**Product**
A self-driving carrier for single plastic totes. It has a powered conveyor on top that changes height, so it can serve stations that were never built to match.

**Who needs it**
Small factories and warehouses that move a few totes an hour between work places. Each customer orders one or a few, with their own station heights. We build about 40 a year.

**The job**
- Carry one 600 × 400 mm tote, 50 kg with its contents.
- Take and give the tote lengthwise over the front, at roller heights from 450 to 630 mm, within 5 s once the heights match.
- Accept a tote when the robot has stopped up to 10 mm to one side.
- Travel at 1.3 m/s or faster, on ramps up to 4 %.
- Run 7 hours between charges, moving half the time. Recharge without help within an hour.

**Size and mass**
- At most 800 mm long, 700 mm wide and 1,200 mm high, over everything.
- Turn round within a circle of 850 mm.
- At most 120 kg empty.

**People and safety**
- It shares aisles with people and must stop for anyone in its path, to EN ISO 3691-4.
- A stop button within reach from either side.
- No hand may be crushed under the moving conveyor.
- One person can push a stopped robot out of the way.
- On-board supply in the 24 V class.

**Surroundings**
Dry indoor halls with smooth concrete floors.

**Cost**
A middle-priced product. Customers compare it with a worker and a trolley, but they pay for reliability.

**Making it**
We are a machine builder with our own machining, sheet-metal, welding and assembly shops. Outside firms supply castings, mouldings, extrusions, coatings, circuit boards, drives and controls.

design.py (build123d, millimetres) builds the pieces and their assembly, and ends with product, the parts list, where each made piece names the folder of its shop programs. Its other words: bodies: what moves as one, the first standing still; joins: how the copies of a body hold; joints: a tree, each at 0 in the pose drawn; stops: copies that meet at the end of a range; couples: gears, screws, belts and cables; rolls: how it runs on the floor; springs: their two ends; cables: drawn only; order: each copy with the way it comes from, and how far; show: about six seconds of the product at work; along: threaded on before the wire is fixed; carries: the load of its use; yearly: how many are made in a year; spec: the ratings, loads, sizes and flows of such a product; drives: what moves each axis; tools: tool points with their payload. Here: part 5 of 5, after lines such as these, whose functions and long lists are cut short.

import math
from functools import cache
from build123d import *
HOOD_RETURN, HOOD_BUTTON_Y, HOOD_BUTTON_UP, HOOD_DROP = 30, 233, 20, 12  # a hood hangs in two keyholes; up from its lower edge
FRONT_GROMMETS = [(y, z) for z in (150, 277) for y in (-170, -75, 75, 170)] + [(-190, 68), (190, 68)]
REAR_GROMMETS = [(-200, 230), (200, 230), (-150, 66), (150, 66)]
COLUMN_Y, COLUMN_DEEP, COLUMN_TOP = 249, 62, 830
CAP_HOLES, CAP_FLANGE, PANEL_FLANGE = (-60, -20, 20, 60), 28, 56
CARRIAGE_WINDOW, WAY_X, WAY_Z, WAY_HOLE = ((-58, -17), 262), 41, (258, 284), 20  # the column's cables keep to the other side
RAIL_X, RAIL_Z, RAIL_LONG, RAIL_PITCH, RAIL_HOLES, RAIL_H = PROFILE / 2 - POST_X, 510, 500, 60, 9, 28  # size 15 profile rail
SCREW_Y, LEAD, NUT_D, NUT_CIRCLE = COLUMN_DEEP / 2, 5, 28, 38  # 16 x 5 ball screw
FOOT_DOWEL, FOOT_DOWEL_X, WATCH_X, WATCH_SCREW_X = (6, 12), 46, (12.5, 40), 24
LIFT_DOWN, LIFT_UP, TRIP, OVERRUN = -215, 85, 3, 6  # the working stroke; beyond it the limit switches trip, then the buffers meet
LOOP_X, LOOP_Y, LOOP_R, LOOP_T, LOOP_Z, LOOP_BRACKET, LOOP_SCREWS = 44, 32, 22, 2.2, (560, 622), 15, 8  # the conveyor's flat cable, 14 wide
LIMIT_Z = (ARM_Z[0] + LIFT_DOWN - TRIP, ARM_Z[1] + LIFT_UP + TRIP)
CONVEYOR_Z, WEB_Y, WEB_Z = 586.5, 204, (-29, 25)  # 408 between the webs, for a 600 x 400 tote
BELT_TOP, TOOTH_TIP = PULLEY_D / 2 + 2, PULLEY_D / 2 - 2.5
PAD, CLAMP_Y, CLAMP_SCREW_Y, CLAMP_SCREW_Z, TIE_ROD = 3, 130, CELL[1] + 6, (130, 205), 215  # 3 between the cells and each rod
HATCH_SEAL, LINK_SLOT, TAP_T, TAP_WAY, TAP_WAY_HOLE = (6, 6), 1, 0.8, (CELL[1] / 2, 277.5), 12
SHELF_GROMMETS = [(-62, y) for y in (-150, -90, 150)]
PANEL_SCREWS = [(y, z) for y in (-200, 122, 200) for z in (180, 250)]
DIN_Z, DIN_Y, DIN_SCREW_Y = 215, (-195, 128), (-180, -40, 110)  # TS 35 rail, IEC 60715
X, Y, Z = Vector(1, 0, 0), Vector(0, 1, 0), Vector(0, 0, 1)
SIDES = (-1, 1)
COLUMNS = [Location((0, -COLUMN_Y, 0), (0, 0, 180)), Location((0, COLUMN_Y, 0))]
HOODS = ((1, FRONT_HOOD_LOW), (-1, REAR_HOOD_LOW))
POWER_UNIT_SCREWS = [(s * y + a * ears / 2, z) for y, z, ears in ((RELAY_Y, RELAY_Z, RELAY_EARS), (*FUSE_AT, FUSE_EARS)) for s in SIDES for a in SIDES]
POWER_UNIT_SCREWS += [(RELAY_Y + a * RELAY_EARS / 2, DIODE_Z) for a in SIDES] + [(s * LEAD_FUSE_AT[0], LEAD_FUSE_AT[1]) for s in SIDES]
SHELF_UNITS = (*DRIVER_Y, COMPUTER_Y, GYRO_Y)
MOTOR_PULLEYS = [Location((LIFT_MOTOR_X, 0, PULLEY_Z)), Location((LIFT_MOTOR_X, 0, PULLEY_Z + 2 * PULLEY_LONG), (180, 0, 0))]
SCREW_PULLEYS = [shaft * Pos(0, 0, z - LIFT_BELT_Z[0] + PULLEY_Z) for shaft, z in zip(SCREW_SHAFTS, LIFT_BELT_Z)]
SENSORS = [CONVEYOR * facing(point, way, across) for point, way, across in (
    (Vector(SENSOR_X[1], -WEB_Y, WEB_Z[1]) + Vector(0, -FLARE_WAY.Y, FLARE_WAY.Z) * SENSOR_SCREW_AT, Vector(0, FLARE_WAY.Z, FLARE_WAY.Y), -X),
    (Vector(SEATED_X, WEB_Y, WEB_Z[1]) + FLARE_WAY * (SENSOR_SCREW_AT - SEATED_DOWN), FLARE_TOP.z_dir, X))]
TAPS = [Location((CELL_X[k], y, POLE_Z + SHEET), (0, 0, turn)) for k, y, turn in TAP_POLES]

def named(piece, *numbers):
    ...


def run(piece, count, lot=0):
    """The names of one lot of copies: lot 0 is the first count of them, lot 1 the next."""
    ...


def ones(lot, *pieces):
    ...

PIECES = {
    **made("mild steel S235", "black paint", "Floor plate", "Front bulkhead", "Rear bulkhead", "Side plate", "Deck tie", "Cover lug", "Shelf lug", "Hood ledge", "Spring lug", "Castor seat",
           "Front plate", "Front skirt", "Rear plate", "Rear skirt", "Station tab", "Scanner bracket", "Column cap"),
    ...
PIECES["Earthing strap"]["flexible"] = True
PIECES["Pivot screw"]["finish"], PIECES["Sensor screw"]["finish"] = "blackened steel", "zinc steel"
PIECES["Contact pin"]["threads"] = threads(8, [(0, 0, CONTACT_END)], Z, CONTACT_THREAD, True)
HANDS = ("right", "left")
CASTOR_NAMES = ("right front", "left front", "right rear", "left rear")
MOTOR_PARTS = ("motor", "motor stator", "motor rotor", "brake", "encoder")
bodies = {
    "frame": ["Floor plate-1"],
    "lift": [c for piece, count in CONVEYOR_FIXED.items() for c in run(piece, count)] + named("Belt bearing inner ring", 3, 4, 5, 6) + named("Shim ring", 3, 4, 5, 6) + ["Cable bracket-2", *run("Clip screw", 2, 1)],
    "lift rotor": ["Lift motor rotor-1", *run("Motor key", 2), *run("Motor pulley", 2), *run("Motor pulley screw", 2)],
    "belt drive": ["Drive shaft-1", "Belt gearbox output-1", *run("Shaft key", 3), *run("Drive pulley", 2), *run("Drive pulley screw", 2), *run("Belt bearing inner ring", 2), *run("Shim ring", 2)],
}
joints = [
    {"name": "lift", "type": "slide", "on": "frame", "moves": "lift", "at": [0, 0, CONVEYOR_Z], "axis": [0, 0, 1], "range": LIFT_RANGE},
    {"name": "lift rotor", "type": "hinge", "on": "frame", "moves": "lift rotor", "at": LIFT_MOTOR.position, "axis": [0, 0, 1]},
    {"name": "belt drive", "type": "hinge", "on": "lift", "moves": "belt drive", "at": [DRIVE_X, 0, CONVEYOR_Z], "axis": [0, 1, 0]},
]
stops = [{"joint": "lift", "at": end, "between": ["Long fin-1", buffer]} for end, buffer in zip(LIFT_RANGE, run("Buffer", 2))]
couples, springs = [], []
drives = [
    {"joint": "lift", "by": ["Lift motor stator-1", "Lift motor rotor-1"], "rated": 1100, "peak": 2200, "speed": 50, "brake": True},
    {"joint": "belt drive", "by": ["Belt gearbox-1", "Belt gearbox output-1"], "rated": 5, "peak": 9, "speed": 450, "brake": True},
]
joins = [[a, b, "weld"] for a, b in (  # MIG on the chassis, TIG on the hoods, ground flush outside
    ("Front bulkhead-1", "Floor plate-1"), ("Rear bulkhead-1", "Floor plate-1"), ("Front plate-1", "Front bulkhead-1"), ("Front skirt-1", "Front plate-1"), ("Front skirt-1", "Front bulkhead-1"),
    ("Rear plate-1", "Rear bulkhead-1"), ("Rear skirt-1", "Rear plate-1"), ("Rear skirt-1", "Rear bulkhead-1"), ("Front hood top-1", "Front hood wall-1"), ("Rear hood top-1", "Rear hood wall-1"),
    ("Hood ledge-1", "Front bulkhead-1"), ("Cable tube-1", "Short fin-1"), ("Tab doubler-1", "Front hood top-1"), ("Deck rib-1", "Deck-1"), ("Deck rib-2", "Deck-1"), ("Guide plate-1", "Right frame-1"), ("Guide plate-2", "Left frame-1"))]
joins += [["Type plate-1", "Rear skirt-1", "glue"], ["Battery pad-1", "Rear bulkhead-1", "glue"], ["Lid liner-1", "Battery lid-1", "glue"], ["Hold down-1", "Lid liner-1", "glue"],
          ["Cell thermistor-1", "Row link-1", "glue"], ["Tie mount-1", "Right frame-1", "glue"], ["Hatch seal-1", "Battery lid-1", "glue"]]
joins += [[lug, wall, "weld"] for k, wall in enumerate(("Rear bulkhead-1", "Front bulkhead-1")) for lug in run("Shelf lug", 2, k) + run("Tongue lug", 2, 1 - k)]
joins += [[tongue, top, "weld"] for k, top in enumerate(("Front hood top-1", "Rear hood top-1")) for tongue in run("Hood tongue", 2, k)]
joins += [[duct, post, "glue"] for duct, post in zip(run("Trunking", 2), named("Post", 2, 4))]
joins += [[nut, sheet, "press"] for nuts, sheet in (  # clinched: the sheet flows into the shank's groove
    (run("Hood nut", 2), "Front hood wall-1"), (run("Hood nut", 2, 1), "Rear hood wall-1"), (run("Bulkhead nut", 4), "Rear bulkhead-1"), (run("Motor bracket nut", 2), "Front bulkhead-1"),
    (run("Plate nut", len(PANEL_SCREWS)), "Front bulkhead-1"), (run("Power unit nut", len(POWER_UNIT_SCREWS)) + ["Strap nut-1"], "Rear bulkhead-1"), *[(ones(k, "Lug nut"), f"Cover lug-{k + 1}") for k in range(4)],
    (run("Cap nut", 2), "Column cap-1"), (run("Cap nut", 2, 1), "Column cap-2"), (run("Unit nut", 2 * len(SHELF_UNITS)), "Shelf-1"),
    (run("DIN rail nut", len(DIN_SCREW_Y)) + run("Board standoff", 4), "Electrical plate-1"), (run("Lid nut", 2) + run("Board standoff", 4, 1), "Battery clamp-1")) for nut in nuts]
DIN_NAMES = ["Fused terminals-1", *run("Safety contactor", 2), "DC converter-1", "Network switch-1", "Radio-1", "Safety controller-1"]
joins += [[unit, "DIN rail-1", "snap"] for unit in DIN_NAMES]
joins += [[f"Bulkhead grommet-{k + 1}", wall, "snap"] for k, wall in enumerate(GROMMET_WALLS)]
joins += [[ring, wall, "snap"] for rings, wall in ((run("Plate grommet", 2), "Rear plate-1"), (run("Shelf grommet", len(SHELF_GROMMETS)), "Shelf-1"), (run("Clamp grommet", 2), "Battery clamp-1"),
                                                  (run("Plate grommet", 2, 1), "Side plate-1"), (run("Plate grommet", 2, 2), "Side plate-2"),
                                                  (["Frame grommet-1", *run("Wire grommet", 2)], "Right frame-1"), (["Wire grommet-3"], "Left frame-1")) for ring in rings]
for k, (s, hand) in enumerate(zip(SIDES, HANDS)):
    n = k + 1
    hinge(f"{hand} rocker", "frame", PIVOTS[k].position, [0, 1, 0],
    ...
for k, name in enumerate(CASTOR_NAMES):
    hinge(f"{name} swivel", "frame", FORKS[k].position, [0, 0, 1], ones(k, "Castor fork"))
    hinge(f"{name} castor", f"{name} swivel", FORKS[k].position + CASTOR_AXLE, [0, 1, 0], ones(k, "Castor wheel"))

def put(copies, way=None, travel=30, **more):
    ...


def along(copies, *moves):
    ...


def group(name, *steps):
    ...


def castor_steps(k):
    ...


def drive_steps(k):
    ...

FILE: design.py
def mast_steps(k):
    out, ahead = Y * SIDES[k], X * SIDES[k]
    posts, fin_screws = run("Post", 2, k), [run("Fin screw", 4, k), run("Sunk fin screw", 4, k)]
    nuts = [run("Post nut", 3, 2 * k + j) + run("Cover nut", 2, 2 * k + j) for j in (0, 1)]
    on_post = ([put(run("Clip nut", 2), Z, 480), put("Cable bracket-1", -ahead), put(run("Clip screw", 2), -ahead, 40)],
               [put(run("Limit switch nut", 2), Z, 480), put(run("Limit switch", 2), -ahead), put(run("Limit switch screw", 2), -ahead, 40)])[k]
    on_fin = [] if k else [put("Cable bracket-2", ahead), put(run("Clip screw", 2, 1), ahead, 40)]
    stack = ([ones(k, "Jockey pulley", "Jockey hub"), ones(k, "Jockey spacer")])[::-SIDES[k]]
    return [
        along(ones(k, "Jockey nut"), -Z * 10, X * 60, -out * 70, Z * 200), put(ones(k, "Jockey foot"), Z), *[put(copies, Z) for copies in stack], put(ones(k, "Jockey screw"), Z, 130),
        put(run("Post dowel", 4, k) + run("Foot dowel", 2, k), out), put(run("Plate grommet", 2, k + 1), out),
        group(f"rail post {k}", put(posts[0]), put(nuts[0] + run("Rail nut", RAIL_HOLES, k), Z, 600), put(ones(k, "Rail"), ahead), put(run("Rail screw", RAIL_HOLES, k), ahead)),
        put(f"@rail post {k}", out, 70), along(run("Post screw", 3, 2 * k), -out * 110, Z * 150),
        group(f"screw unit {k}", put(ones(k, "Foot block")), *[put(ones(2 * k + j, "Thrust bearing", "Thrust bearing inner ring"), Z) for j in (0, 1)],
              put(ones(k, "Bearing cap"), Z), put(run("Bearing cap screw", 4, k), Z), put(f"Buffer-{2 * k + 1}", Z), put(ones(k, "Ball screw", "Ball nut"), Z, 90),
              put(ones(k, "Head bearing", "Head bearing inner ring"), Z), put(ones(k, "Circlip"), Z),  # pressed on the bench, with the screw's lower end on the anvil
              put(ones(k, "Lock nut"), -Z, 60), put(ones(k, "Screw sensor"), -Z), put(ones(k, "Screw sensor screw"), -Z),
              along(ones(k, "Screw key"), Plane(SCREW_PULLEYS[k]).x_dir * -20), put(ones(k, "Screw pulley"), -Z, 50), along(ones(k, "Screw pulley screw"), Plane(SCREW_PULLEYS[k]).x_dir * 50)),
        put(f"@screw unit {k}", out, 100), along(run("Foot screw", 2, k), -out * 100, Z * 100),
        group(f"slide {k}", put(ones(k, "Long fin")), put(run("Carriage", 2, k), -ahead), put(run("Carriage washer", 8, k), ahead), put(run("Carriage screw", 8, k), ahead),
              put(ones(k, "Nut block"), ahead), put(fin_screws[0], -ahead),
              put(ones(k, "Short fin") if k else "@short fin", ahead), put(fin_screws[1], ahead), *on_fin),
        put(f"@slide {k}", Z, 320), put(run("Ball nut screw", 4, k), -Z),
        group(f"plain post {k}", put(posts[1]), put(nuts[1], Z, 600), *on_post),
        put(f"@plain post {k}", out, 70), along(run("Post screw", 3, 2 * k + 1), -out * 110, Z * 150),
        group(f"head {k}", put(ones(k, "Head plate")), put(f"Buffer-{2 * k + 2}", -Z)), put(f"@head {k}", Z, 40), put(run("Head screw", 2, k), Z),
        put(ones(k, "Trunking"), out), put(ones(k, "Lift belt"), in_place="wound")]  # endless: it is looped over the pulleys with the jockey slack


def column_steps(k):
    out, ahead = Y * SIDES[k], X * SIDES[k]
    lamps, lamp_nuts = run("Turn lamp", 2, k), run("Lamp nut", 2, k)
    return [
        along(ones(k, "Cover strip"), -out * 10, Z * 30, -out * 70), put(run("Lower strip screw", 2, k), -out, 10),
        along(ones(k, "Inner panel"), -out * 30, Z * 30, -out * 70), put(run("Upper strip screw", 2, k), -out),
        *[step for j, s in enumerate(SIDES) for step in (put(lamps[j], ahead * s), put(lamp_nuts[j], -ahead * s, 15))],
        group(f"cap {k}", put(ones(k, "Column cap")), *[put(nut, ahead * -s) for nut, s in zip(run("Cap nut", 2, k), SIDES)],
              put(ones(k, "Stop button", "Stop button head"), Z, 40), put(run("Push button", 2, k), Z, 40),
              put(ones(k, "Antenna socket", "Antenna"), Z, 40), put(run("Ring nut", 4, k), -Z, 40)),
        put(f"@cap {k}", Z, 50), put(ones(k, "Column cover"), out, 70),
        *[put([f"Cap screw-{2 * k + j + 1}", *run("Cover screw", 3, 2 * k + j)], ahead * s, 20) for j, s in enumerate(SIDES)]]


def light_steps(k):
    return [put(copies, -Z, 20) for copies in (run("Light spacer", 2, k), ones(k, "Floor light"), run("Light screw", 2, k))]


def hood_steps(k):
    out = X * HOODS[k][0]
    return [put(run("Hood tongue", 2, k), -out, 40), put(run("Hood nut", 2, k), out, 10), put(run("Hood button", 2, k), -out), put(run("Hood screw", 2, k), -out)]


def member_steps(j):
    """The outer two carry the safety edges, the first also the tote stop, the third the driver."""
    nuts = named("Wear strip nut", j + 1, j + 5) + {0: named("Edge nut", 1, 3, 5, 6) + run("Tote stop nut", 2), 2: run("Driver nut", 2), 3: named("Edge nut", 2, 4, 7, 8)}.get(j, [])
    driver = [put("Conveyor driver-1", -X), put(run("Driver screw", 2), -X)] if j == 2 else []
    return [group(f"member {j}", put(ones(j, "Cross member")), put(nuts, Y, 420), *driver), put(f"@member {j}", -Z, 40)]


def idler_steps(k):
    out = Y * SIDES[k]
    inner, outer = (3 + 2 * k + (1 - k), 3 + 2 * k + k)
    rings = lambda n: [f"Belt bearing-{n}", f"Belt bearing inner ring-{n}"]
    return [put(ones(k, "Collar"), out, 80), put(ones(k, "Collar screw"), X), put(f"Shim ring-{inner}", out, 80),
            group(f"idler {k}", put(ones(k, "Idler pulley")), put(rings(inner), -out), put(rings(outer), out)), put(f"@idler {k}", out, 70), put(f"Shim ring-{outer}", out, 40),
            group(f"idler block {k}", put(ones(k, "Idler block")), put(ones(k, "Jack screw"), -X)), put(f"@idler block {k}", out)]


def roll_steps(k):
    out = Y * SIDES[k]
    return [put(ones(k, "Shaft key"), Z), put(ones(k, "Drive pulley"), out, 110), put(ones(k, "Drive pulley screw"), Z), put(ones(k, "Shim ring"), out, 80),
            group(f"bearing block {k}", put(ones(k, "Bearing block")), put(ones(k, "Belt bearing", "Belt bearing inner ring"), -out)), put(f"@bearing block {k}", out, 80)]


def frame_steps(k):
    out, frame = Y * SIDES[k], ("Right frame-1", "Left frame-1")[k]
    up = Plane(SENSORS[k]).z_dir
    extras = [put("Wire grommet-3", out)] if k else [put("Tie mount-1", out), put(["Frame grommet-1", *run("Wire grommet", 2)], out)]
    return [group(f"side {k}", put(frame), put(ones(k, "Guide plate"), -out), put(ones(k, "Light barrier"), -up), put(run("Sensor screw", 2, k), up), *extras),
            put(f"@side {k}", out, 70), put(run("Frame screw", 2, k), out), put(ones(k, "Carrier"), out, 60), put(run("Carrier screw", 2, k), out, 60)]


order = [
    group("front wall", put("Front bulkhead-1"), put(run("Plate nut", len(PANEL_SCREWS)), -X), put(run("Motor bracket nut", 2), X)),
    group("rear wall", put("Rear bulkhead-1"), put(run("Bulkhead nut", 4) + run("Power unit nut", len(POWER_UNIT_SCREWS)) + ["Strap nut-1"], X)),
    group("short fin", put("Short fin-1"), put("Cable tube-1", Z)),
    *[group(f"lug {k}", put(ones(k, "Cover lug")), put(ones(k, "Lug nut"), X * s)) for k, s in enumerate((-1, 1, 1, -1))],
    put("Floor plate-1"), put("@front wall", X), put("@rear wall", -X), put("Side plate-1", -Y), put("Side plate-2", Y), put(run("Spring lug", 2), X, 20), put(run("Deck tie", 2), Z),
    *[put(f"@lug {k}", Y * SIDES[k // 2]) for k in range(4)], put(run("Shelf lug", 4) + run("Tongue lug", 4), Z), put("Hood ledge-1", X),
    put("Front plate-1", X), put("Front skirt-1", -Z, 70), put("Rear plate-1", -X), put("Rear skirt-1", -Z, 70),
    put(run("Castor seat", 2), Z), put("Type plate-1", -Y),
    put(run("Bulkhead grommet", len(FRONT_GROMMETS)), X, 20), put(named("Bulkhead grommet", *range(len(FRONT_GROMMETS) + 1, len(FRONT_GROMMETS + REAR_GROMMETS) + 1)), -X, 20),
    put(run("Plate grommet", 2), Z), *[step for k in range(4) for step in castor_steps(k) + light_steps(k)], *drive_steps(0), *drive_steps(1),
    group("lift motor", put([f"Lift {p}-1" for p in MOTOR_PARTS] + run("Lift motor bearing", 2)), put("Lift motor bracket-1", Z, 60), put(run("Lift motor screw", 4), Z, 60), put(run("Motor key", 2), -X),
          *[step for k in (0, 1) for step in (put(ones(k, "Motor pulley"), Z, 60), along(ones(k, "Motor pulley screw"), Plane(MOTOR_PULLEYS[k]).x_dir * 12))]),
    along("@lift motor", -X * 8, Z * 260), put(run("Motor bracket screw", 2), -X), *mast_steps(0), *mast_steps(1),
    group("shelf", put("Shelf-1"), put(run("Unit nut", 2 * len(SHELF_UNITS)), -Z), put(run("Shelf grommet", len(SHELF_GROMMETS)), Z), put([*run("Servo driver", 3), "Computer-1", "Gyro-1"], Z), put(run("Unit screw", 2 * len(SHELF_UNITS)), Z, 60)),
    put("@shelf", Z, 100), put(run("Shelf screw", 4), Z, 100), *column_steps(0), *column_steps(1),
    group("plate", put("Electrical plate-1"), put(run("DIN rail nut", len(DIN_SCREW_Y)) + run("Board standoff", 4), -X)),
    put(run("Plate spacer", len(PANEL_SCREWS)), X), put("@plate", X), put(run("Plate screw", len(PANEL_SCREWS)), X), put("DIN rail-1", X), put(run("DIN rail screw", len(DIN_SCREW_Y)), X),
    put(DIN_NAMES, X), put("Lamp board-1", X), put(run("Board screw", 4), X),
    group("scanner", put(["Laser scanner-1", "Scanner optics-1"]), put("Scanner bracket-1", -X), put(run("Scanner screw", 4), -X)), put("@scanner", Z, 230), put(run("Scanner foot screw", 2), Z, 200),
    group("contacts", put("Contact block-1"), put(run("Contact spring", 2), -X, 40), put(run("Contact pin", 2), -X, 60), put(named("Contact nut", 1, 3), X), put(run("Contact lug", 2), X),
          put(named("Contact nut", 2, 4), X)),
    along("@contacts", X * 20, -Z * 60), put(run("Contact block screw", 2), -X), put("Main switch-1", -Y, 40), put("Ring nut-9", Y, 32),
    put("Release switch-1", Y, 40), put("Ring nut-10", -Y, 32), put("Hand socket-1", Y, 40), put("Lamp nut-5", -Y, 20), put("Earthing strap-1", -X), put("Strap screw-1", -X),
    put([*run("Power contactor", 2), "Main fuse-1", "Current shunt-1", "Charging diode-1", "Supply fuse-1", "Station fuse-1"], -X), put(run("Power unit screw", len(POWER_UNIT_SCREWS)), -X, 100),
    put("Battery pad-1", -X), *[put(cell, Z, 220) for cell in run("Cell", 8)],
    group("clamp", put("Battery clamp-1"), put(run("Board standoff", 4, 1), X), put(run("Lid nut", 2), -Z), put(run("Clamp grommet", 2), -X)),
    put("@clamp", -X, 10), put(run("Tie rod", 4), -X, TIE_ROD + 5), put(run("Tie rod nut", 4), -X), put([*run("Cell link", 6), "Row link-1", *run("Pole lug", 2)], Z),
    put(run("Tap fuse", len(TAPS)), Z), put(run("Pole washer", 16), Z), put(run("Pole screw", 16), Z), put("Cell thermistor-1", Z), put("Balancer board-1", -X, 20), put(run("Board screw", 4, 1), -X, 20),
    group("lid", put("Battery lid-1"), put("Lid liner-1", -Z), put("Hold down-1", -Z), put("Hatch seal-1", Z)), along("@lid", -X * 6, Z * 40), put(run("Lid screw", 2), Z),
    group("front hood", put("Front hood wall-1"), put("Front hood top-1", Z), put("Tab doubler-1", -Z), *hood_steps(0),
          put("Station tab-1", Z), put(run("Tab washer", 2), -Z), put(run("Tab screw", 2), -Z),
          along("Loudspeaker-1", -X * 4, -Z * 20, -X * 30), put(run("Speaker screw", 4), X), put(run("Speaker nut", 4), -X, 20)),
    group("rear hood", put("Rear hood wall-1"), put("Rear hood top-1", Z), *hood_steps(1)),
    along("@front hood", Z * HOOD_DROP, X * 300), along("@rear hood", Z * HOOD_DROP, -X * 300), put(run("Tongue screw", 4), Z),
    group("deck", put("Deck-1"), put(run("Deck rib", 2), -Z)), along("@deck", Z * 20, X * 200), put(run("Deck screw", 2), Z),
    group("conveyor",
          group("bed", put("Top plate-1"),
                *[step for j in range(4) for step in member_steps(j)], put("Tote stop-1", Z), put(run("Tote stop screw", 2), Z),
                put(run("Wear strip", 2), Z), put(run("Wear strip screw", 8), Z), put(run("Nip guard", 4), -Z), put(run("Nip guard screw", 8), Z)),
          put("@bed"), group("idler roll", put("Idler axle-1"), *idler_steps(0), *idler_steps(1)), put("@idler roll", X, 150),
          *frame_steps(1), group("drive roll", put("Drive shaft-1"), *roll_steps(0), *roll_steps(1)), put("@drive roll", -X, 60), put(run("Bearing block screw", 4), Y),
          *frame_steps(0), put(named("Bearing block screw", 5, 6), -Y), put(run("Conveyor belt", 2), in_place="wound"),
          *[step for k, s in enumerate(SIDES) for step in (put(ones(k, "Slider"), Y * s, 60), put(run("Slider screw", 3, k), Y * s, 60))],
          put(run("Side edge", 2) + run("Cross edge", 2), -Z, 40), put(run("Edge screw", 8), -Z, 40)),
    put("@conveyor", Z, 550), along(run("Arm screw", 2, 0) + run("Arm screw", 2, 3), X * 120, -Z * 90),
    along(run("Arm screw", 2, 1) + run("Arm screw", 2, 2), -X * 120, -Z * 90),
    along("Shaft key-3", Z * 6, -Y * 50), put(["Belt gearbox-1", "Belt motor-1", "Belt gearbox output-1"], -Y, 60), put(run("Belt gearbox screw", 2), -Y, 60),
]


# ---------------------------------------------------------------- cables
# Rails
#   battery    eight cells, 25.6 V, 40 Ah; main fuse 70 A; 16 mm2 through the main contactor to the fused terminals, back through the shunt
#   charging   two sprung contacts, 29 V, 55 A, through an ideal diode, so the pack never feeds them. The balancer board senses the station's voltage
#              on them and closes the charging contactor with it, even with a flat pack and the main switch off
#   drives     25.6 V, 33 A; a 40 A fuse, both safety contactors in series, then 25 A for each servo driver and 7.5 A for the conveyor driver
#   control    a 10 A fuse, then 24 V, 5 A from the DC converter: safety controller 9 W, scanner 8 W, computer 25 W, radio 5 W, switch 2 W, lamp board 6 W,
#              and 12 W for the drivers' logic and encoders, which stay alive through every stop
#   release    25.6 V, 0.8 A from the balancer board, ahead of all contactors; the key switch opens both wheel brakes through a diode in each motor plug.
#              With a flat pack a 24 V hand battery feeds the key switch from the socket beside it; a diode in each of the switch's two feeds keeps them apart
# Loads and inputs
#   wheel and lift motors (10 A, 22 A peak), their brakes (0.4 A) and encoders   each on its own servo driver; phases in 2.5 mm2
#   belt motor (3 A, 6 A peak), its brake and Hall sensors, two light barriers     conveyor driver, fed through the hanging loop
#   scanner                                                                       safety controller: a braked stop, then torque off; the contactors stay closed
#   two stop buttons, the release switch's second contact                         safety controller: a braked stop, then both safety contactors drop
#   two limit switches, two screw sensors                                         safety controller: the lift stops past its stroke, or when a screw lags by half a turn
#   four safety edges, in one four-wire loop, through the hanging loop            safety controller: the lift stops and rises 50; its last 120 down are at 20 mm/s
#   the drivers' speed signals                                                    safety controller: it picks the scanner's field, and limits reversing,
#                                                                                 which the scanner doesn't see, to 0.3 m/s with the loudspeaker sounding
#   four buttons, four turn lamps, four floor lights                              lamp board
#   cell taps, thermistor, shunt, main switch, coils of both power contactors     balancer board; every thin lead from the pack or the plus contact begins in a fuse
#   gyro and loudspeaker                                                          computer
# In the columns the cables lie in trunking. In the base they are tied in bundles; ties and plugs are not drawn
# The hanging loop is flat drag-chain cable, bent at ten thicknesses. Its foot moves half as far as the lift, but is listed on the lift
BLACK, RED, ORANGE, GREEN, GREY, VIOLET, YELLOW = (f"{c} rubber" for c in ("black", "#b82018", "#e07818", "#3c9a48", "grey", "#7a4a9a", "#e0c020"))


def cable(d, finish, *legs, radius=None):
    """legs: a body's name, then the corners of the way along it. Each corner is rounded to three diameters."""
    corners_, body = [], "frame"
    for leg in legs:
        if isinstance(leg, str):
            body = leg
        else:
            corners_.append((body, Vector(leg)))
    runs = [b[1] - a[1] for a, b in zip(corners_, corners_[1:])]
    through = [(*corners_[0], runs[0])]
    for (body, corner), before, after in zip(corners_[1:], runs, runs[1:]):
        reach = (radius or 3 * d) * math.tan(math.radians(before.get_angle(after)) / 2)
        if radius:
            reach = min(reach, before.length / 2, after.length / 2)
        for point, way in ((corner - before.normalized() * reach, before), (corner + after.normalized() * reach, after)):
            if (point - through[-1][1]).length > 1.5:
                through.append((body, point, way))
    through.append((*corners_[-1], runs[-1]))
    return {"d": d, "finish": finish, "through": [[body, list(point), list(way.normalized())] for body, point, way in through]}


def in_column(k, *points):
    return [(COLUMNS[k] * Pos(p)).position for p in points]


def down_column(k, lane, way, z):
    """From the top of the trunking to a grommet in the side plate."""
    return in_column(k, (lane, 46, z), (way, 46, z))


def from_cap(k, x, z, lane, way, low):
    """From the fitting at x under the cap, past the head plate and down the column."""
    start = (x, SIDES[k] * (COLUMN_Y + SCREW_Y))
    return [(*start, z), (*start, 784), *in_column(k, (lane, 55, 784), (lane, 55, 756), (lane, 46, 740)), *down_column(k, lane, way, low)]


def from_screw_sensor(k):
    return in_column(k, (WATCH_X[1], SCREW_Y, 212), (51, SCREW_Y, 212), (51, 57, 212), (51, 57, 254), (WAY_X, 30, 254))


def wheel_cables(s, hand):
    """Phases with brake, and encoder; their last runs hang free and follow the rocker."""
    return [cable(7, ORANGE, (-18, s * 152, 252), (-18, s * 152, 280), (-66, s * 152, 280), (-66, s * 152, 160), f"{hand} rocker", (0, s * 108, 160), (0, s * 108, 124)),
            cable(5, GREEN, (0, s * 152, 252), (0, s * 152, 288), (-56, s * 146, 288), (-56, s * 146, 148), f"{hand} rocker", (0, s * 56, 148), (0, s * 56, 118))]


def tap_cable(n):
    """From its fuse along the row of cells, under the lid's liner and through the clamp's grommet."""
    s, angle = (1 if n < 5 else -1), math.tau * (n % 5) / 5
    y, z, pin = s * TAP_WAY[0] + 2.2 * math.cos(angle), TAP_WAY[1] + 2.2 * math.sin(angle), 48 - 4 * n if n < 5 else -14 - 4 * n
    start, bend = ((TAPS[n] * Pos(x, 0, 2.5)).position for x in (28, 35))
    return cable(2, RED if n else BLACK, start, bend, (bend.X - 14, y, z), (-306, y, z), (-306, pin, 220), (-292, pin, 220))


cables = [
    # battery and charging, 16 mm2
    cable(8, RED, (-106, -52, 282), (-100, -67, 282), (-100, -122, 282), (-172, -122, 282), (-172, -122, 230), (-124, -122, 230), (-124, -176, 230), (-124, -176, 260)),  # battery plus to the main fuse
    cable(8, BLACK, (-106, 52, 282), (-100, 67, 282), (-100, 122, 282), (-172, 122, 282), (-172, 122, 230), (-124, 122, 230), (-124, 176, 230), (-124, 176, 260)),  # battery minus to the shunt
    cable(8, RED, (-132, -198, 268), (-162, -198, 268), (-162, -198, 220), (-162, -196, 212), (-162, -196, 204), (-160, -196, 196), (-160, -196, 186)),  # main fuse to the main contactor
    cable(8, RED, (-168, -164, 178), (-198, -164, 178), (-198, -164, 226), (-136, -164, 226), (-112, -194, 226), (-76, -194, 226), (-76, -194, 280), (58, -194, 280),
          (82, -164, 280), (120, -164, 280), (120, -164, 245)),  # main contactor to the terminals
    cable(8, BLACK, (-132, 198, 268), (-162, 198, 268), (-162, 198, 220), (-80, 198, 220), (-80, 198, 276), (-80, -72, 276), (120, -72, 276), (120, -136, 276),
          (120, -136, 245)),  # shunt to the terminals
    cable(8, BLACK, "right contact", (-276, -52, 66), (-276, -62, 66), "frame", (-302, -105, 66), (-302, -105, 152), (-302, 145, 152), (-124, 145, 152), (-124, 145, 224),
          (-124, 197, 224), (-124, 198, 260)),  # minus contact to the shunt
    cable(8, RED, "left contact", (-276, 52, 66), (-276, 62, 66), "frame", (-302, 105, 66), (-302, 105, 124), (-302, 195, 124), (-135, 195, 124)),  # plus contact to the diode
    cable(8, RED, (-135, 165, 124), (-200, 165, 124), (-200, 195, 178), (-168, 195, 178)),  # diode to the charging contactor
    cable(8, RED, (-168, 164, 178), (-316, 164, 178), (-316, -136, 178), (-198, -136, 178), (-198, -196, 178), (-168, -196, 178)),  # charging contactor to the main fuse
    # drives
    cable(6, RED, (120, -164, 185), (120, -164, 162), (120, -140, 162), (122, -134, 162), (122, -112, 162), (122, -112, 186)),  # terminals to the first safety contactor
    cable(6, RED, (112, -100, 244), (112, -100, 268), (112, -64, 268), (112, -64, 244)),  # first to second safety contactor
    cable(6, RED, (132, -76, 186), (132, -76, 162), (132, -108, 162), (130, -114, 162), (130, -136, 162), (130, -136, 185)),  # second safety contactor to the drive fuses
    *wheel_cables(-1, "right"), *wheel_cables(1, "left"),
    cable(7, BLACK, (120, -144, 245), (120, -144, 284), (120, -78, 284), (58, -78, 284), (58, -152, 284), (58, -152, 252)),  # right wheel: supply
    cable(4, YELLOW, (116, 76, 257), (116, 76, 278), (82, 76, 278), (82, 76, 254), (82, -152, 254), (82, -152, 280), (38, -152, 280), (38, -152, 252)),  # right wheel: safe torque off and speed signal
    cable(7, ORANGE, (-18, -90, 252), (-18, -90, 280), (-66, -90, 280), (-66, -90, 168), (44, -90, 168), (44, -90, 116), (44, -44, 116)),  # lift: phases and brake
    cable(7, BLACK, (130, -152, 245), (130, -152, 274), (130, -66, 274), (58, -90, 274), (58, -90, 252)),  # lift: supply
    cable(5, GREEN, (0, -90, 252), (0, -90, 288), (-56, -86, 288), (-56, -86, 138), (44, -78, 138), (44, -78, 64), (44, -38, 64)),  # lift: encoder
    cable(4, YELLOW, (126, 76, 257), (126, 76, 290), (126, -72, 290), (98, -72, 290), (90, -72, 284), (62, -72, 284), (54, -66, 284), (38, -66, 284), (38, -90, 284),
          (38, -90, 252)),  # lift: safe torque off and speed signal
    cable(7, BLACK, (130, -136, 245), (130, -136, 284), (130, 72, 284), (58, 72, 284), (58, 152, 284), (58, 152, 252)),  # left wheel: supply
    cable(4, YELLOW, (116, 116, 257), (116, 116, 274), (116, 176, 274), (38, 176, 274), (38, 152, 274), (38, 152, 252)),  # left wheel: safe torque off and speed signal
    cable(4, VIOLET, (14, 12, 264), (14, 12, 282), (14, -54, 282), (22, -62, 282), (22, -70, 282), (22, -76, 284), (22, -90, 284), (22, -90, 252)),  # CAN to the lift
    cable(4, VIOLET, (14, -90, 252), (14, -90, 272), (14, -128, 272), (18, -136, 272), (18, -152, 272), (18, -152, 252)),  # CAN on to the right wheel
    cable(4, VIOLET, (22, 12, 264), (22, 12, 282), (22, 126, 282), (14, 134, 282), (14, 152, 282), (14, 152, 252)),  # CAN to the left wheel
    cable(3, GREY, (45, 283, LIMIT_Z[0]), (45, 295, LIMIT_Z[0]), (45, 295, 260), (45, 176, 260), (64, 176, 260), (76, 176, 272), (136, 176, 272), (136, 116, 272), (136, 116, 257)),  # lower limit switch
    cable(3, GREY, (45, 283, LIMIT_Z[1]), (45, 295, LIMIT_Z[1]), (45, 295, 748), (82, 295, 748), *down_column(1, 82, 39, 262), (39, 172, 262), (64, 172, 262), (76, 172, 272),
          (146, 172, 272), (146, 116, 272), (146, 116, 257)),  # upper limit switch
    cable(3, GREY, *from_screw_sensor(0), (-WAY_X, -168, 254), (60, -168, 254), (76, -168, 268), (156, -168, 268), (156, 100, 268), (156, 100, 257)),  # right screw sensor
    cable(3, GREY, *from_screw_sensor(1), (WAY_X, 168, 254), (60, 168, 254), (76, 168, 268), (156, 168, 268), (156, 116, 268), (156, 116, 257)),  # left screw sensor
    # brake release
    cable(3, GREY, (-292, -30, 158), (-310, -30, 158), (-310, 90, 158), (-297, 102, 140), (-297, 102, 78), (-135, 92, 78), (-135, 112, 66), (-135, 218, 66)),  # to the key switch
    cable(3, GREY, (-105, 232, 61), (-105, 204, 61), (-130, 204, 61), (-130, 218, 61)),  # from the hand battery's socket to the same switch
    cable(3, GREY, (-130, 218, 70), (-130, 156, 70), (-62, 158, 70), (-62, 158, 272), (-24, 152, 272), (-24, 152, 252)),  # on to the left brake
    cable(3, GREY, (-22, 152, 252), (-22, 152, 274), (-24, -152, 274), (-24, -152, 252)),  # on to the right brake
    cable(3, YELLOW, (-140, 218, 62), (-140, 144, 62), (-64, 142, 62), (-64, 142, 270), (-20, 80, 270), (146, 80, 270), (146, 80, 257)),  # its second contact
    # conveyor: supply, CAN and the safety edges
    cable(5, BLACK, *in_column(0, (LOOP_X, LOOP_Y + LOOP_R + 1.5, LOOP_Z[0] + LOOP_BRACKET), (LOOP_X, LOOP_Y + LOOP_R + 1.5, 748), (81, 46, 748)), *down_column(0, 81, 44, 260),
          (-44, -176, 260), (56, -176, 260), (74, -176, 274), (120, -176, 274), (120, -176, 245)),  # from the fixed bracket to the terminals
    cable(LOOP_T, BLACK, *in_column(0, (LOOP_X, LOOP_Y + LOOP_R, LOOP_Z[0] + LOOP_BRACKET), (LOOP_X, LOOP_Y + LOOP_R, LOOP_Z[0] - LOOP_BRACKET)),
          "lift", *in_column(0, (LOOP_X, LOOP_Y + LOOP_R, 420), (LOOP_X, LOOP_Y - LOOP_R, 420), (LOOP_X, LOOP_Y - LOOP_R, LOOP_Z[1] + LOOP_BRACKET)), radius=LOOP_R),  # hanging loop
    cable(5, BLACK, "lift", *in_column(0, (LOOP_X, LOOP_Y - LOOP_R - 1.5, LOOP_Z[1] + LOOP_BRACKET), (LOOP_X, LOOP_Y - LOOP_R - 1.5, 660), (19, 28, 660), (29.2, 28, 598)),
          (-28.8, -70, 598), (-28, -58, 586), (-28, -32, 586), (19, -32, 586)),  # from the moving bracket through the tube
    cable(3, YELLOW, (146, 68, 257), (146, 68, 290), (146, -184, 290), (146, -184, 262), (132, -184, 256), (132, -184, 245)),  # safety edges, from the terminals
    cable(3, YELLOW, "lift", (19, -36, 588), (4, -36, 588), (4, -36, 569), (4, -188, 569)),  # to the right edge
    *[cable(3, YELLOW, "lift", (x, s * 188, 569), (x, s * 140, 569), (end, s * 140, 569)) for x, s, end in ((-150, -1, -168.5), (-150, 1, -168.5), (120, 1, 139.5))],  # from edge to edge
    cable(3, YELLOW, "lift", (139.5, -140, 569), (4, -140, 569), (4, -30, 569), (4, -30, 588), (19, -30, 588)),  # back from the last edge
    cable(4, VIOLET, (22, 152, 252), (22, 152, 284), (66, 152, 284), (66, 80, 284), (136, 80, 284), (136, -144, 284), (136, -144, 262), (130, -144, 254), (130, -144, 245)),  # CAN to the terminals
    cable(5, BLACK, "lift", (-106, -232, 586), (-88, -232, 586), (-88, -188, 586), (-88, -178, 598), (-88, -12, 598), (-88, -12, 566), (-36, -12, 566), (-36, -12, 598),
          (-4, -12, 598), (6, -12, 586), (19, -12, 586)),  # belt motor: phases, Hall sensors and brake
    cable(3, BLACK, "lift", (259, -238, 623), (240, -238, 623), (198, -214, 606), (161, -214, 604), (130, -212, 591), (102, -212, 591), (84, -224, 607), (104, -233, 618),
          (138, -224, 608), (132, -216, 590), (104, -216, 593), (76, -220, 605), (28, -226, 598), (28, -46, 598), (6, -46, 598), (6, -14, 598), (6, -4, 586), (6, 12, 586),
          (19, 12, 586), radius=20),  # front light barrier
    cable(3, BLACK, "lift", (-244, 234, 620), (-175, 234, 620), (-130, 212, 602), (-70, 218, 602), (-28, 218, 598), (-28, 32, 598), (0, 32, 598), (10, 32, 586),
          (19, 32, 586)),  # rear light barrier
    # safety
    cable(6, YELLOW, (262, 20, 242), (262, 20, 288), (166, 20, 288), (166, 68, 288), (166, 68, 257)),  # scanner: supply, outputs and field selection
    cable(4, YELLOW, *from_cap(0, CAP_HOLES[3], 800, 70, 38, 281), (-38, -166, 281), (108, -166, 281), (108, 108, 281), (108, 108, 257)),  # right stop button, two channels
    cable(4, YELLOW, *from_cap(1, CAP_HOLES[3], 800, 70, 38, 281), (38, 166, 281), (126, 166, 281), (126, 116, 281), (126, 116, 257)),  # left stop button, two channels
    cable(4, YELLOW, (166, 76, 257), (166, 76, 286), (142, 76, 286), (142, -92, 286), (142, -92, 244)),  # first safety contactor: coil and mirror contact
    cable(4, YELLOW, (136, 68, 173), (136, 68, 156), (136, -20, 156), (132, -28, 156), (132, -44, 156), (132, -44, 186)),  # second safety contactor: coil and mirror contact
    # 24 V control supply
    cable(5, GREY, (130, -144, 185), (130, -144, 154), (130, -56, 154), (126, -48, 154), (126, -28, 154), (126, -28, 175)),  # terminals to the converter
    cable(4, GREY, (156, -8, 255), (156, -8, 274), (156, 68, 274), (156, 68, 257)),  # safety controller
    cable(4, GREY, (116, -20, 255), (116, -20, 274), (116, 6, 274), (144, 6, 274), (144, 6, 257)),  # network switch
    cable(4, GREY, (136, -8, 255), (136, -8, 278), (136, 8, 278), (142, 16, 278), (142, 32, 278), (142, 32, 257)),  # radio
    cable(4, GREY, (116, -28, 255), (116, -28, 282), (116, -68, 282), (58, -68, 282), (58, 12, 282), (58, 12, 264)),  # computer
    cable(4, GREY, (146, -8, 255), (146, -8, 280), (146, 142, 280), (146, 142, 224), (110, 142, 224)),  # lamp board
    cable(3, GREY, (126, -28, 255), (126, -28, 270), (126, -70, 270), (42, -70, 270), (42, -90, 270), (42, -90, 252)),  # logic of the lift's driver
    cable(3, GREY, (34, -90, 252), (34, -90, 266), (34, -152, 266), (34, -152, 252)),  # on to the right wheel's
    cable(3, GREY, (136, -20, 255), (136, -20, 272), (136, 72, 272), (42, 72, 272), (42, 152, 272), (42, 152, 252)),  # logic of the left wheel's driver
    # network, antennas, gyro and loudspeaker
    cable(5, GREEN, (144, 16, 257), (144, 16, 280), (262, 16, 280), (262, -20, 280), (262, -20, 242)),  # scanner
    cable(5, GREEN, (124, 16, 257), (124, 16, 278), (124, 66, 278), (38, 66, 278), (38, 44, 278), (38, 34, 286), (38, 12, 286), (38, 12, 264)),  # computer
    cable(5, GREEN, (114, 6, 257), (114, 6, 278), (114, 26, 278), (112, 32, 278), (112, 52, 278), (112, 52, 257)),  # radio
    cable(5, GREEN, (134, 16, 257), (134, 16, 278), (134, 42, 278), (136, 48, 278), (136, 68, 278), (136, 68, 257)),  # safety controller
    cable(3, BLACK, *from_cap(0, CAP_HOLES[0], 806, 65, 38, 287), (-38, -171, 287), (114, -171, 287), (114, 32, 287), (114, 32, 257)),  # right antenna
    cable(3, BLACK, *from_cap(1, CAP_HOLES[0], 806, 65, 38, 287), (38, 171, 287), (122, 171, 287), (122, 52, 287), (122, 52, 257)),  # left antenna
    cable(4, GREY, (-14, 12, 264), (-14, 12, 282), (-14, 100, 282), (18, 100, 282), (18, 100, 242)),  # gyro
    cable(3, BLACK, (4, 12, 264), (4, 12, 278), (4, -66, 278), (142, -66, 278), (152, -66, 290), (334, -66, 290), (334, -34, 290), (334, -34, 264), (334, -20, 264)),  # loudspeaker
    # lamps and buttons
    cable(3, VIOLET, (-4, 12, 264), (-4, 12, 278), (-4, 162, 278), (132, 162, 278), (132, 162, 208), (132, 142, 208), (110, 142, 208)),  # RS-485 to the lamp board
    cable(5, GREY, *from_cap(0, CAP_HOLES[2], 800, 76, 44, 284), (-44, -174, 284), (138, -174, 284), (138, 154, 284), (138, 154, 248), (110, 154, 248)),  # right column
    cable(3, GREY, (13, -280, 806), (-13, -280, 806)),  # on to the second button
    cable(2, GREY, (-27, -280, 806), (-56, -280, 806), (-56, -280, 792), (-56, -268, 792), (-80, -268, 792)),  # on to the rear turn lamp
    cable(2, GREY, (24, -284, 800), (24, -284, 780), (68, -284, 780), (68, -284, 792), (68, -268, 792), (80, -268, 792)),  # on to the front turn lamp

    cable(5, GREY, *from_cap(1, CAP_HOLES[2], 800, 76, 44, 284), (44, 175, 284), (138, 175, 284), (138, 178, 248), (110, 178, 248)),  # left column
    cable(3, GREY, (13, 280, 806), (-13, 280, 806)),  # on to the second button
    cable(2, GREY, (-27, 280, 806), (-56, 280, 806), (-56, 280, 792), (-56, 268, 792), (-80, 268, 792)),  # on to the rear turn lamp
    cable(2, GREY, (24, 284, 800), (24, 284, 780), (24, 268, 780), (24, 268, 792), (80, 268, 792)),  # on to the front turn lamp
    cable(3, GREY, (110, 148, 180), (132, 148, 180), (132, 148, 160), (132, 76, 160), (82, 76, 160), (82, -194, 160), (82, -194, 74), (111, -194, 74), (111, -212, 74),
          (111, -230, 94)),  # right front floor light
    cable(3, GREY, (110, 160, 180), (132, 160, 180), (132, 160, 152), (82, 166, 152), (82, 194, 152), (82, 194, 74), (111, 194, 74), (111, 212, 74), (111, 230, 94)),  # left front floor light
    cable(3, GREY, (110, 172, 180), (132, 172, 180), (132, 128, 180), (104, 128, 180), (104, 128, 146), (104, 74, 146), (80, 74, 146), (80, -24, 146), (80, -24, 46),
          (-76, -24, 46), (-76, -120, 46), (-76, -150, 66), (-111, -150, 66), (-111, -212, 66), (-111, -230, 84)),  # right rear floor light
    cable(3, GREY, (110, 184, 180), (134, 184, 180), (134, 164, 180), (134, 164, 150), (80, 164, 150), (80, 24, 150), (80, 24, 46),
          (-76, 24, 46), (-76, 120, 46), (-76, 150, 66), (-111, 150, 66), (-111, 212, 66), (-111, 230, 84)),  # left rear floor light
    # balancer board
    *[tap_cable(n) for n in range(len(TAPS))],
    cable(2, GREY, (-261, 0, 282), (-272, 0, 282), (-272, -TAP_WAY[0], TAP_WAY[1]), (-302, -TAP_WAY[0], TAP_WAY[1]), (-306, 0, 222), (-292, 0, 222)),  # thermistor
    cable(3, RED, (-122, -202, 260), (-122, -202, 232), (-104, -184, 232), (-104, -144, 232), (-104, -144, 243)),  # from behind the main fuse to the supply fuse
    cable(3, RED, (-292, -48, 158), (-312, -48, 158), (-312, -138, 158), (-104, -138, 158), (-104, -138, 243)),  # supply, from its fuse
    cable(3, BLACK, (-292, -44, 158), (-318, -44, 158), (-318, 134, 158), (-128, 134, 158), (-128, 134, 242), (-128, 172, 242), (-128, 172, 260)),  # and its minus
    cable(3, RED, (-125, 195, 132), (-125, 195, 146), (-125, 144, 146), (-104, 144, 146), (-104, 144, 243)),  # from ahead of the diode to the station fuse
    cable(2, RED, (-292, 58, 220), (-310, 58, 220), (-310, 138, 220), (-104, 138, 220), (-104, 138, 243)),  # the plus contact's voltage, from its fuse
    cable(3, GREY, (-292, -68, 200), (-316, -68, 200), (-316, -132, 200), (-130, -132, 200), (-130, -132, 220), (-130, -180, 220), (-130, -180, 203)),  # coil of the main contactor
    cable(3, GREY, (-292, -68, 180), (-310, -68, 180), (-310, -90, 180), (-297, -102, 150), (-297, -102, 78), (-135, -92, 78), (-135, -112, 66), (-135, -218, 66)),  # main switch
    cable(3, GREY, (-292, 68, 200), (-316, 68, 200), (-316, 132, 200), (-130, 132, 200), (-130, 132, 220), (-130, 180, 220), (-130, 180, 203)),  # coil of the charging contactor
    cable(3, GREY, (-292, 68, 180), (-314, 68, 180), (-314, 68, 196), (-316, 68, 200), (-316, 68, 214), (-316, 132, 214), (-134, 132, 214), (-134, 188, 214),
          (-102, 188, 214), (-102, 188, 255)),  # shunt's sense leads
    cable(3, VIOLET, (-292, 44, 158), (-314, 44, 158), (-314, 138, 158), (-118, 138, 158), (-118, 138, 232), (-118, 192, 232), (-74, 192, 232), (-74, 192, 278),
          (-74, 12, 278), (-22, 12, 278), (-22, 12, 264)),  # RS-485 to the computer
]

product = {
    "name": "Autonomous tote carrier with lifting belt conveyor",
    "yearly": 40,
    "pieces": PIECES,
    "bodies": bodies,
    "joins": joins,
    "joints": joints,
    "stops": stops,
    "couples": couples,
    "springs": springs,
    "drives": drives,
    "tools": [{"on": "Top plate-1", "at": [0, 0, CONVEYOR_Z + BELT_TOP], "payload_kg": 50}],
    "rolls": {"along": [1, 0, 0], "wheels": [[f"{hand} wheel", f"Tread-{k + 1}"] for k, hand in enumerate(HANDS)] + [[f"{name} castor", f"Castor wheel-{k + 1}"] for k, name in enumerate(CASTOR_NAMES)]},
    "cables": cables,
    "order": order,
    "carries": [{"on": ["Top plate-1"], "newtons": 490}],  # the tote stands on the belts, which bear on it through the wear strips
    "spec": {"size": [None, 2 * (COLUMN_Y + COLUMN_DEEP), None], "grams": 105000, "volts": 25.6, "run_hours": 7},
    "show": [
        {"move": {"lift": LIFT_DOWN}, "seconds": 1.2},
        {"move": {"roll": 500}, "seconds": 1.5},
        {"move": {"lift": LIFT_UP}, "seconds": 1.5},
        {"move": {"belt drive": 720}, "seconds": 1.5, "steady": True},
        {"move": {"lift": 0, "roll": 0}, "seconds": 1.5},
    ],
}
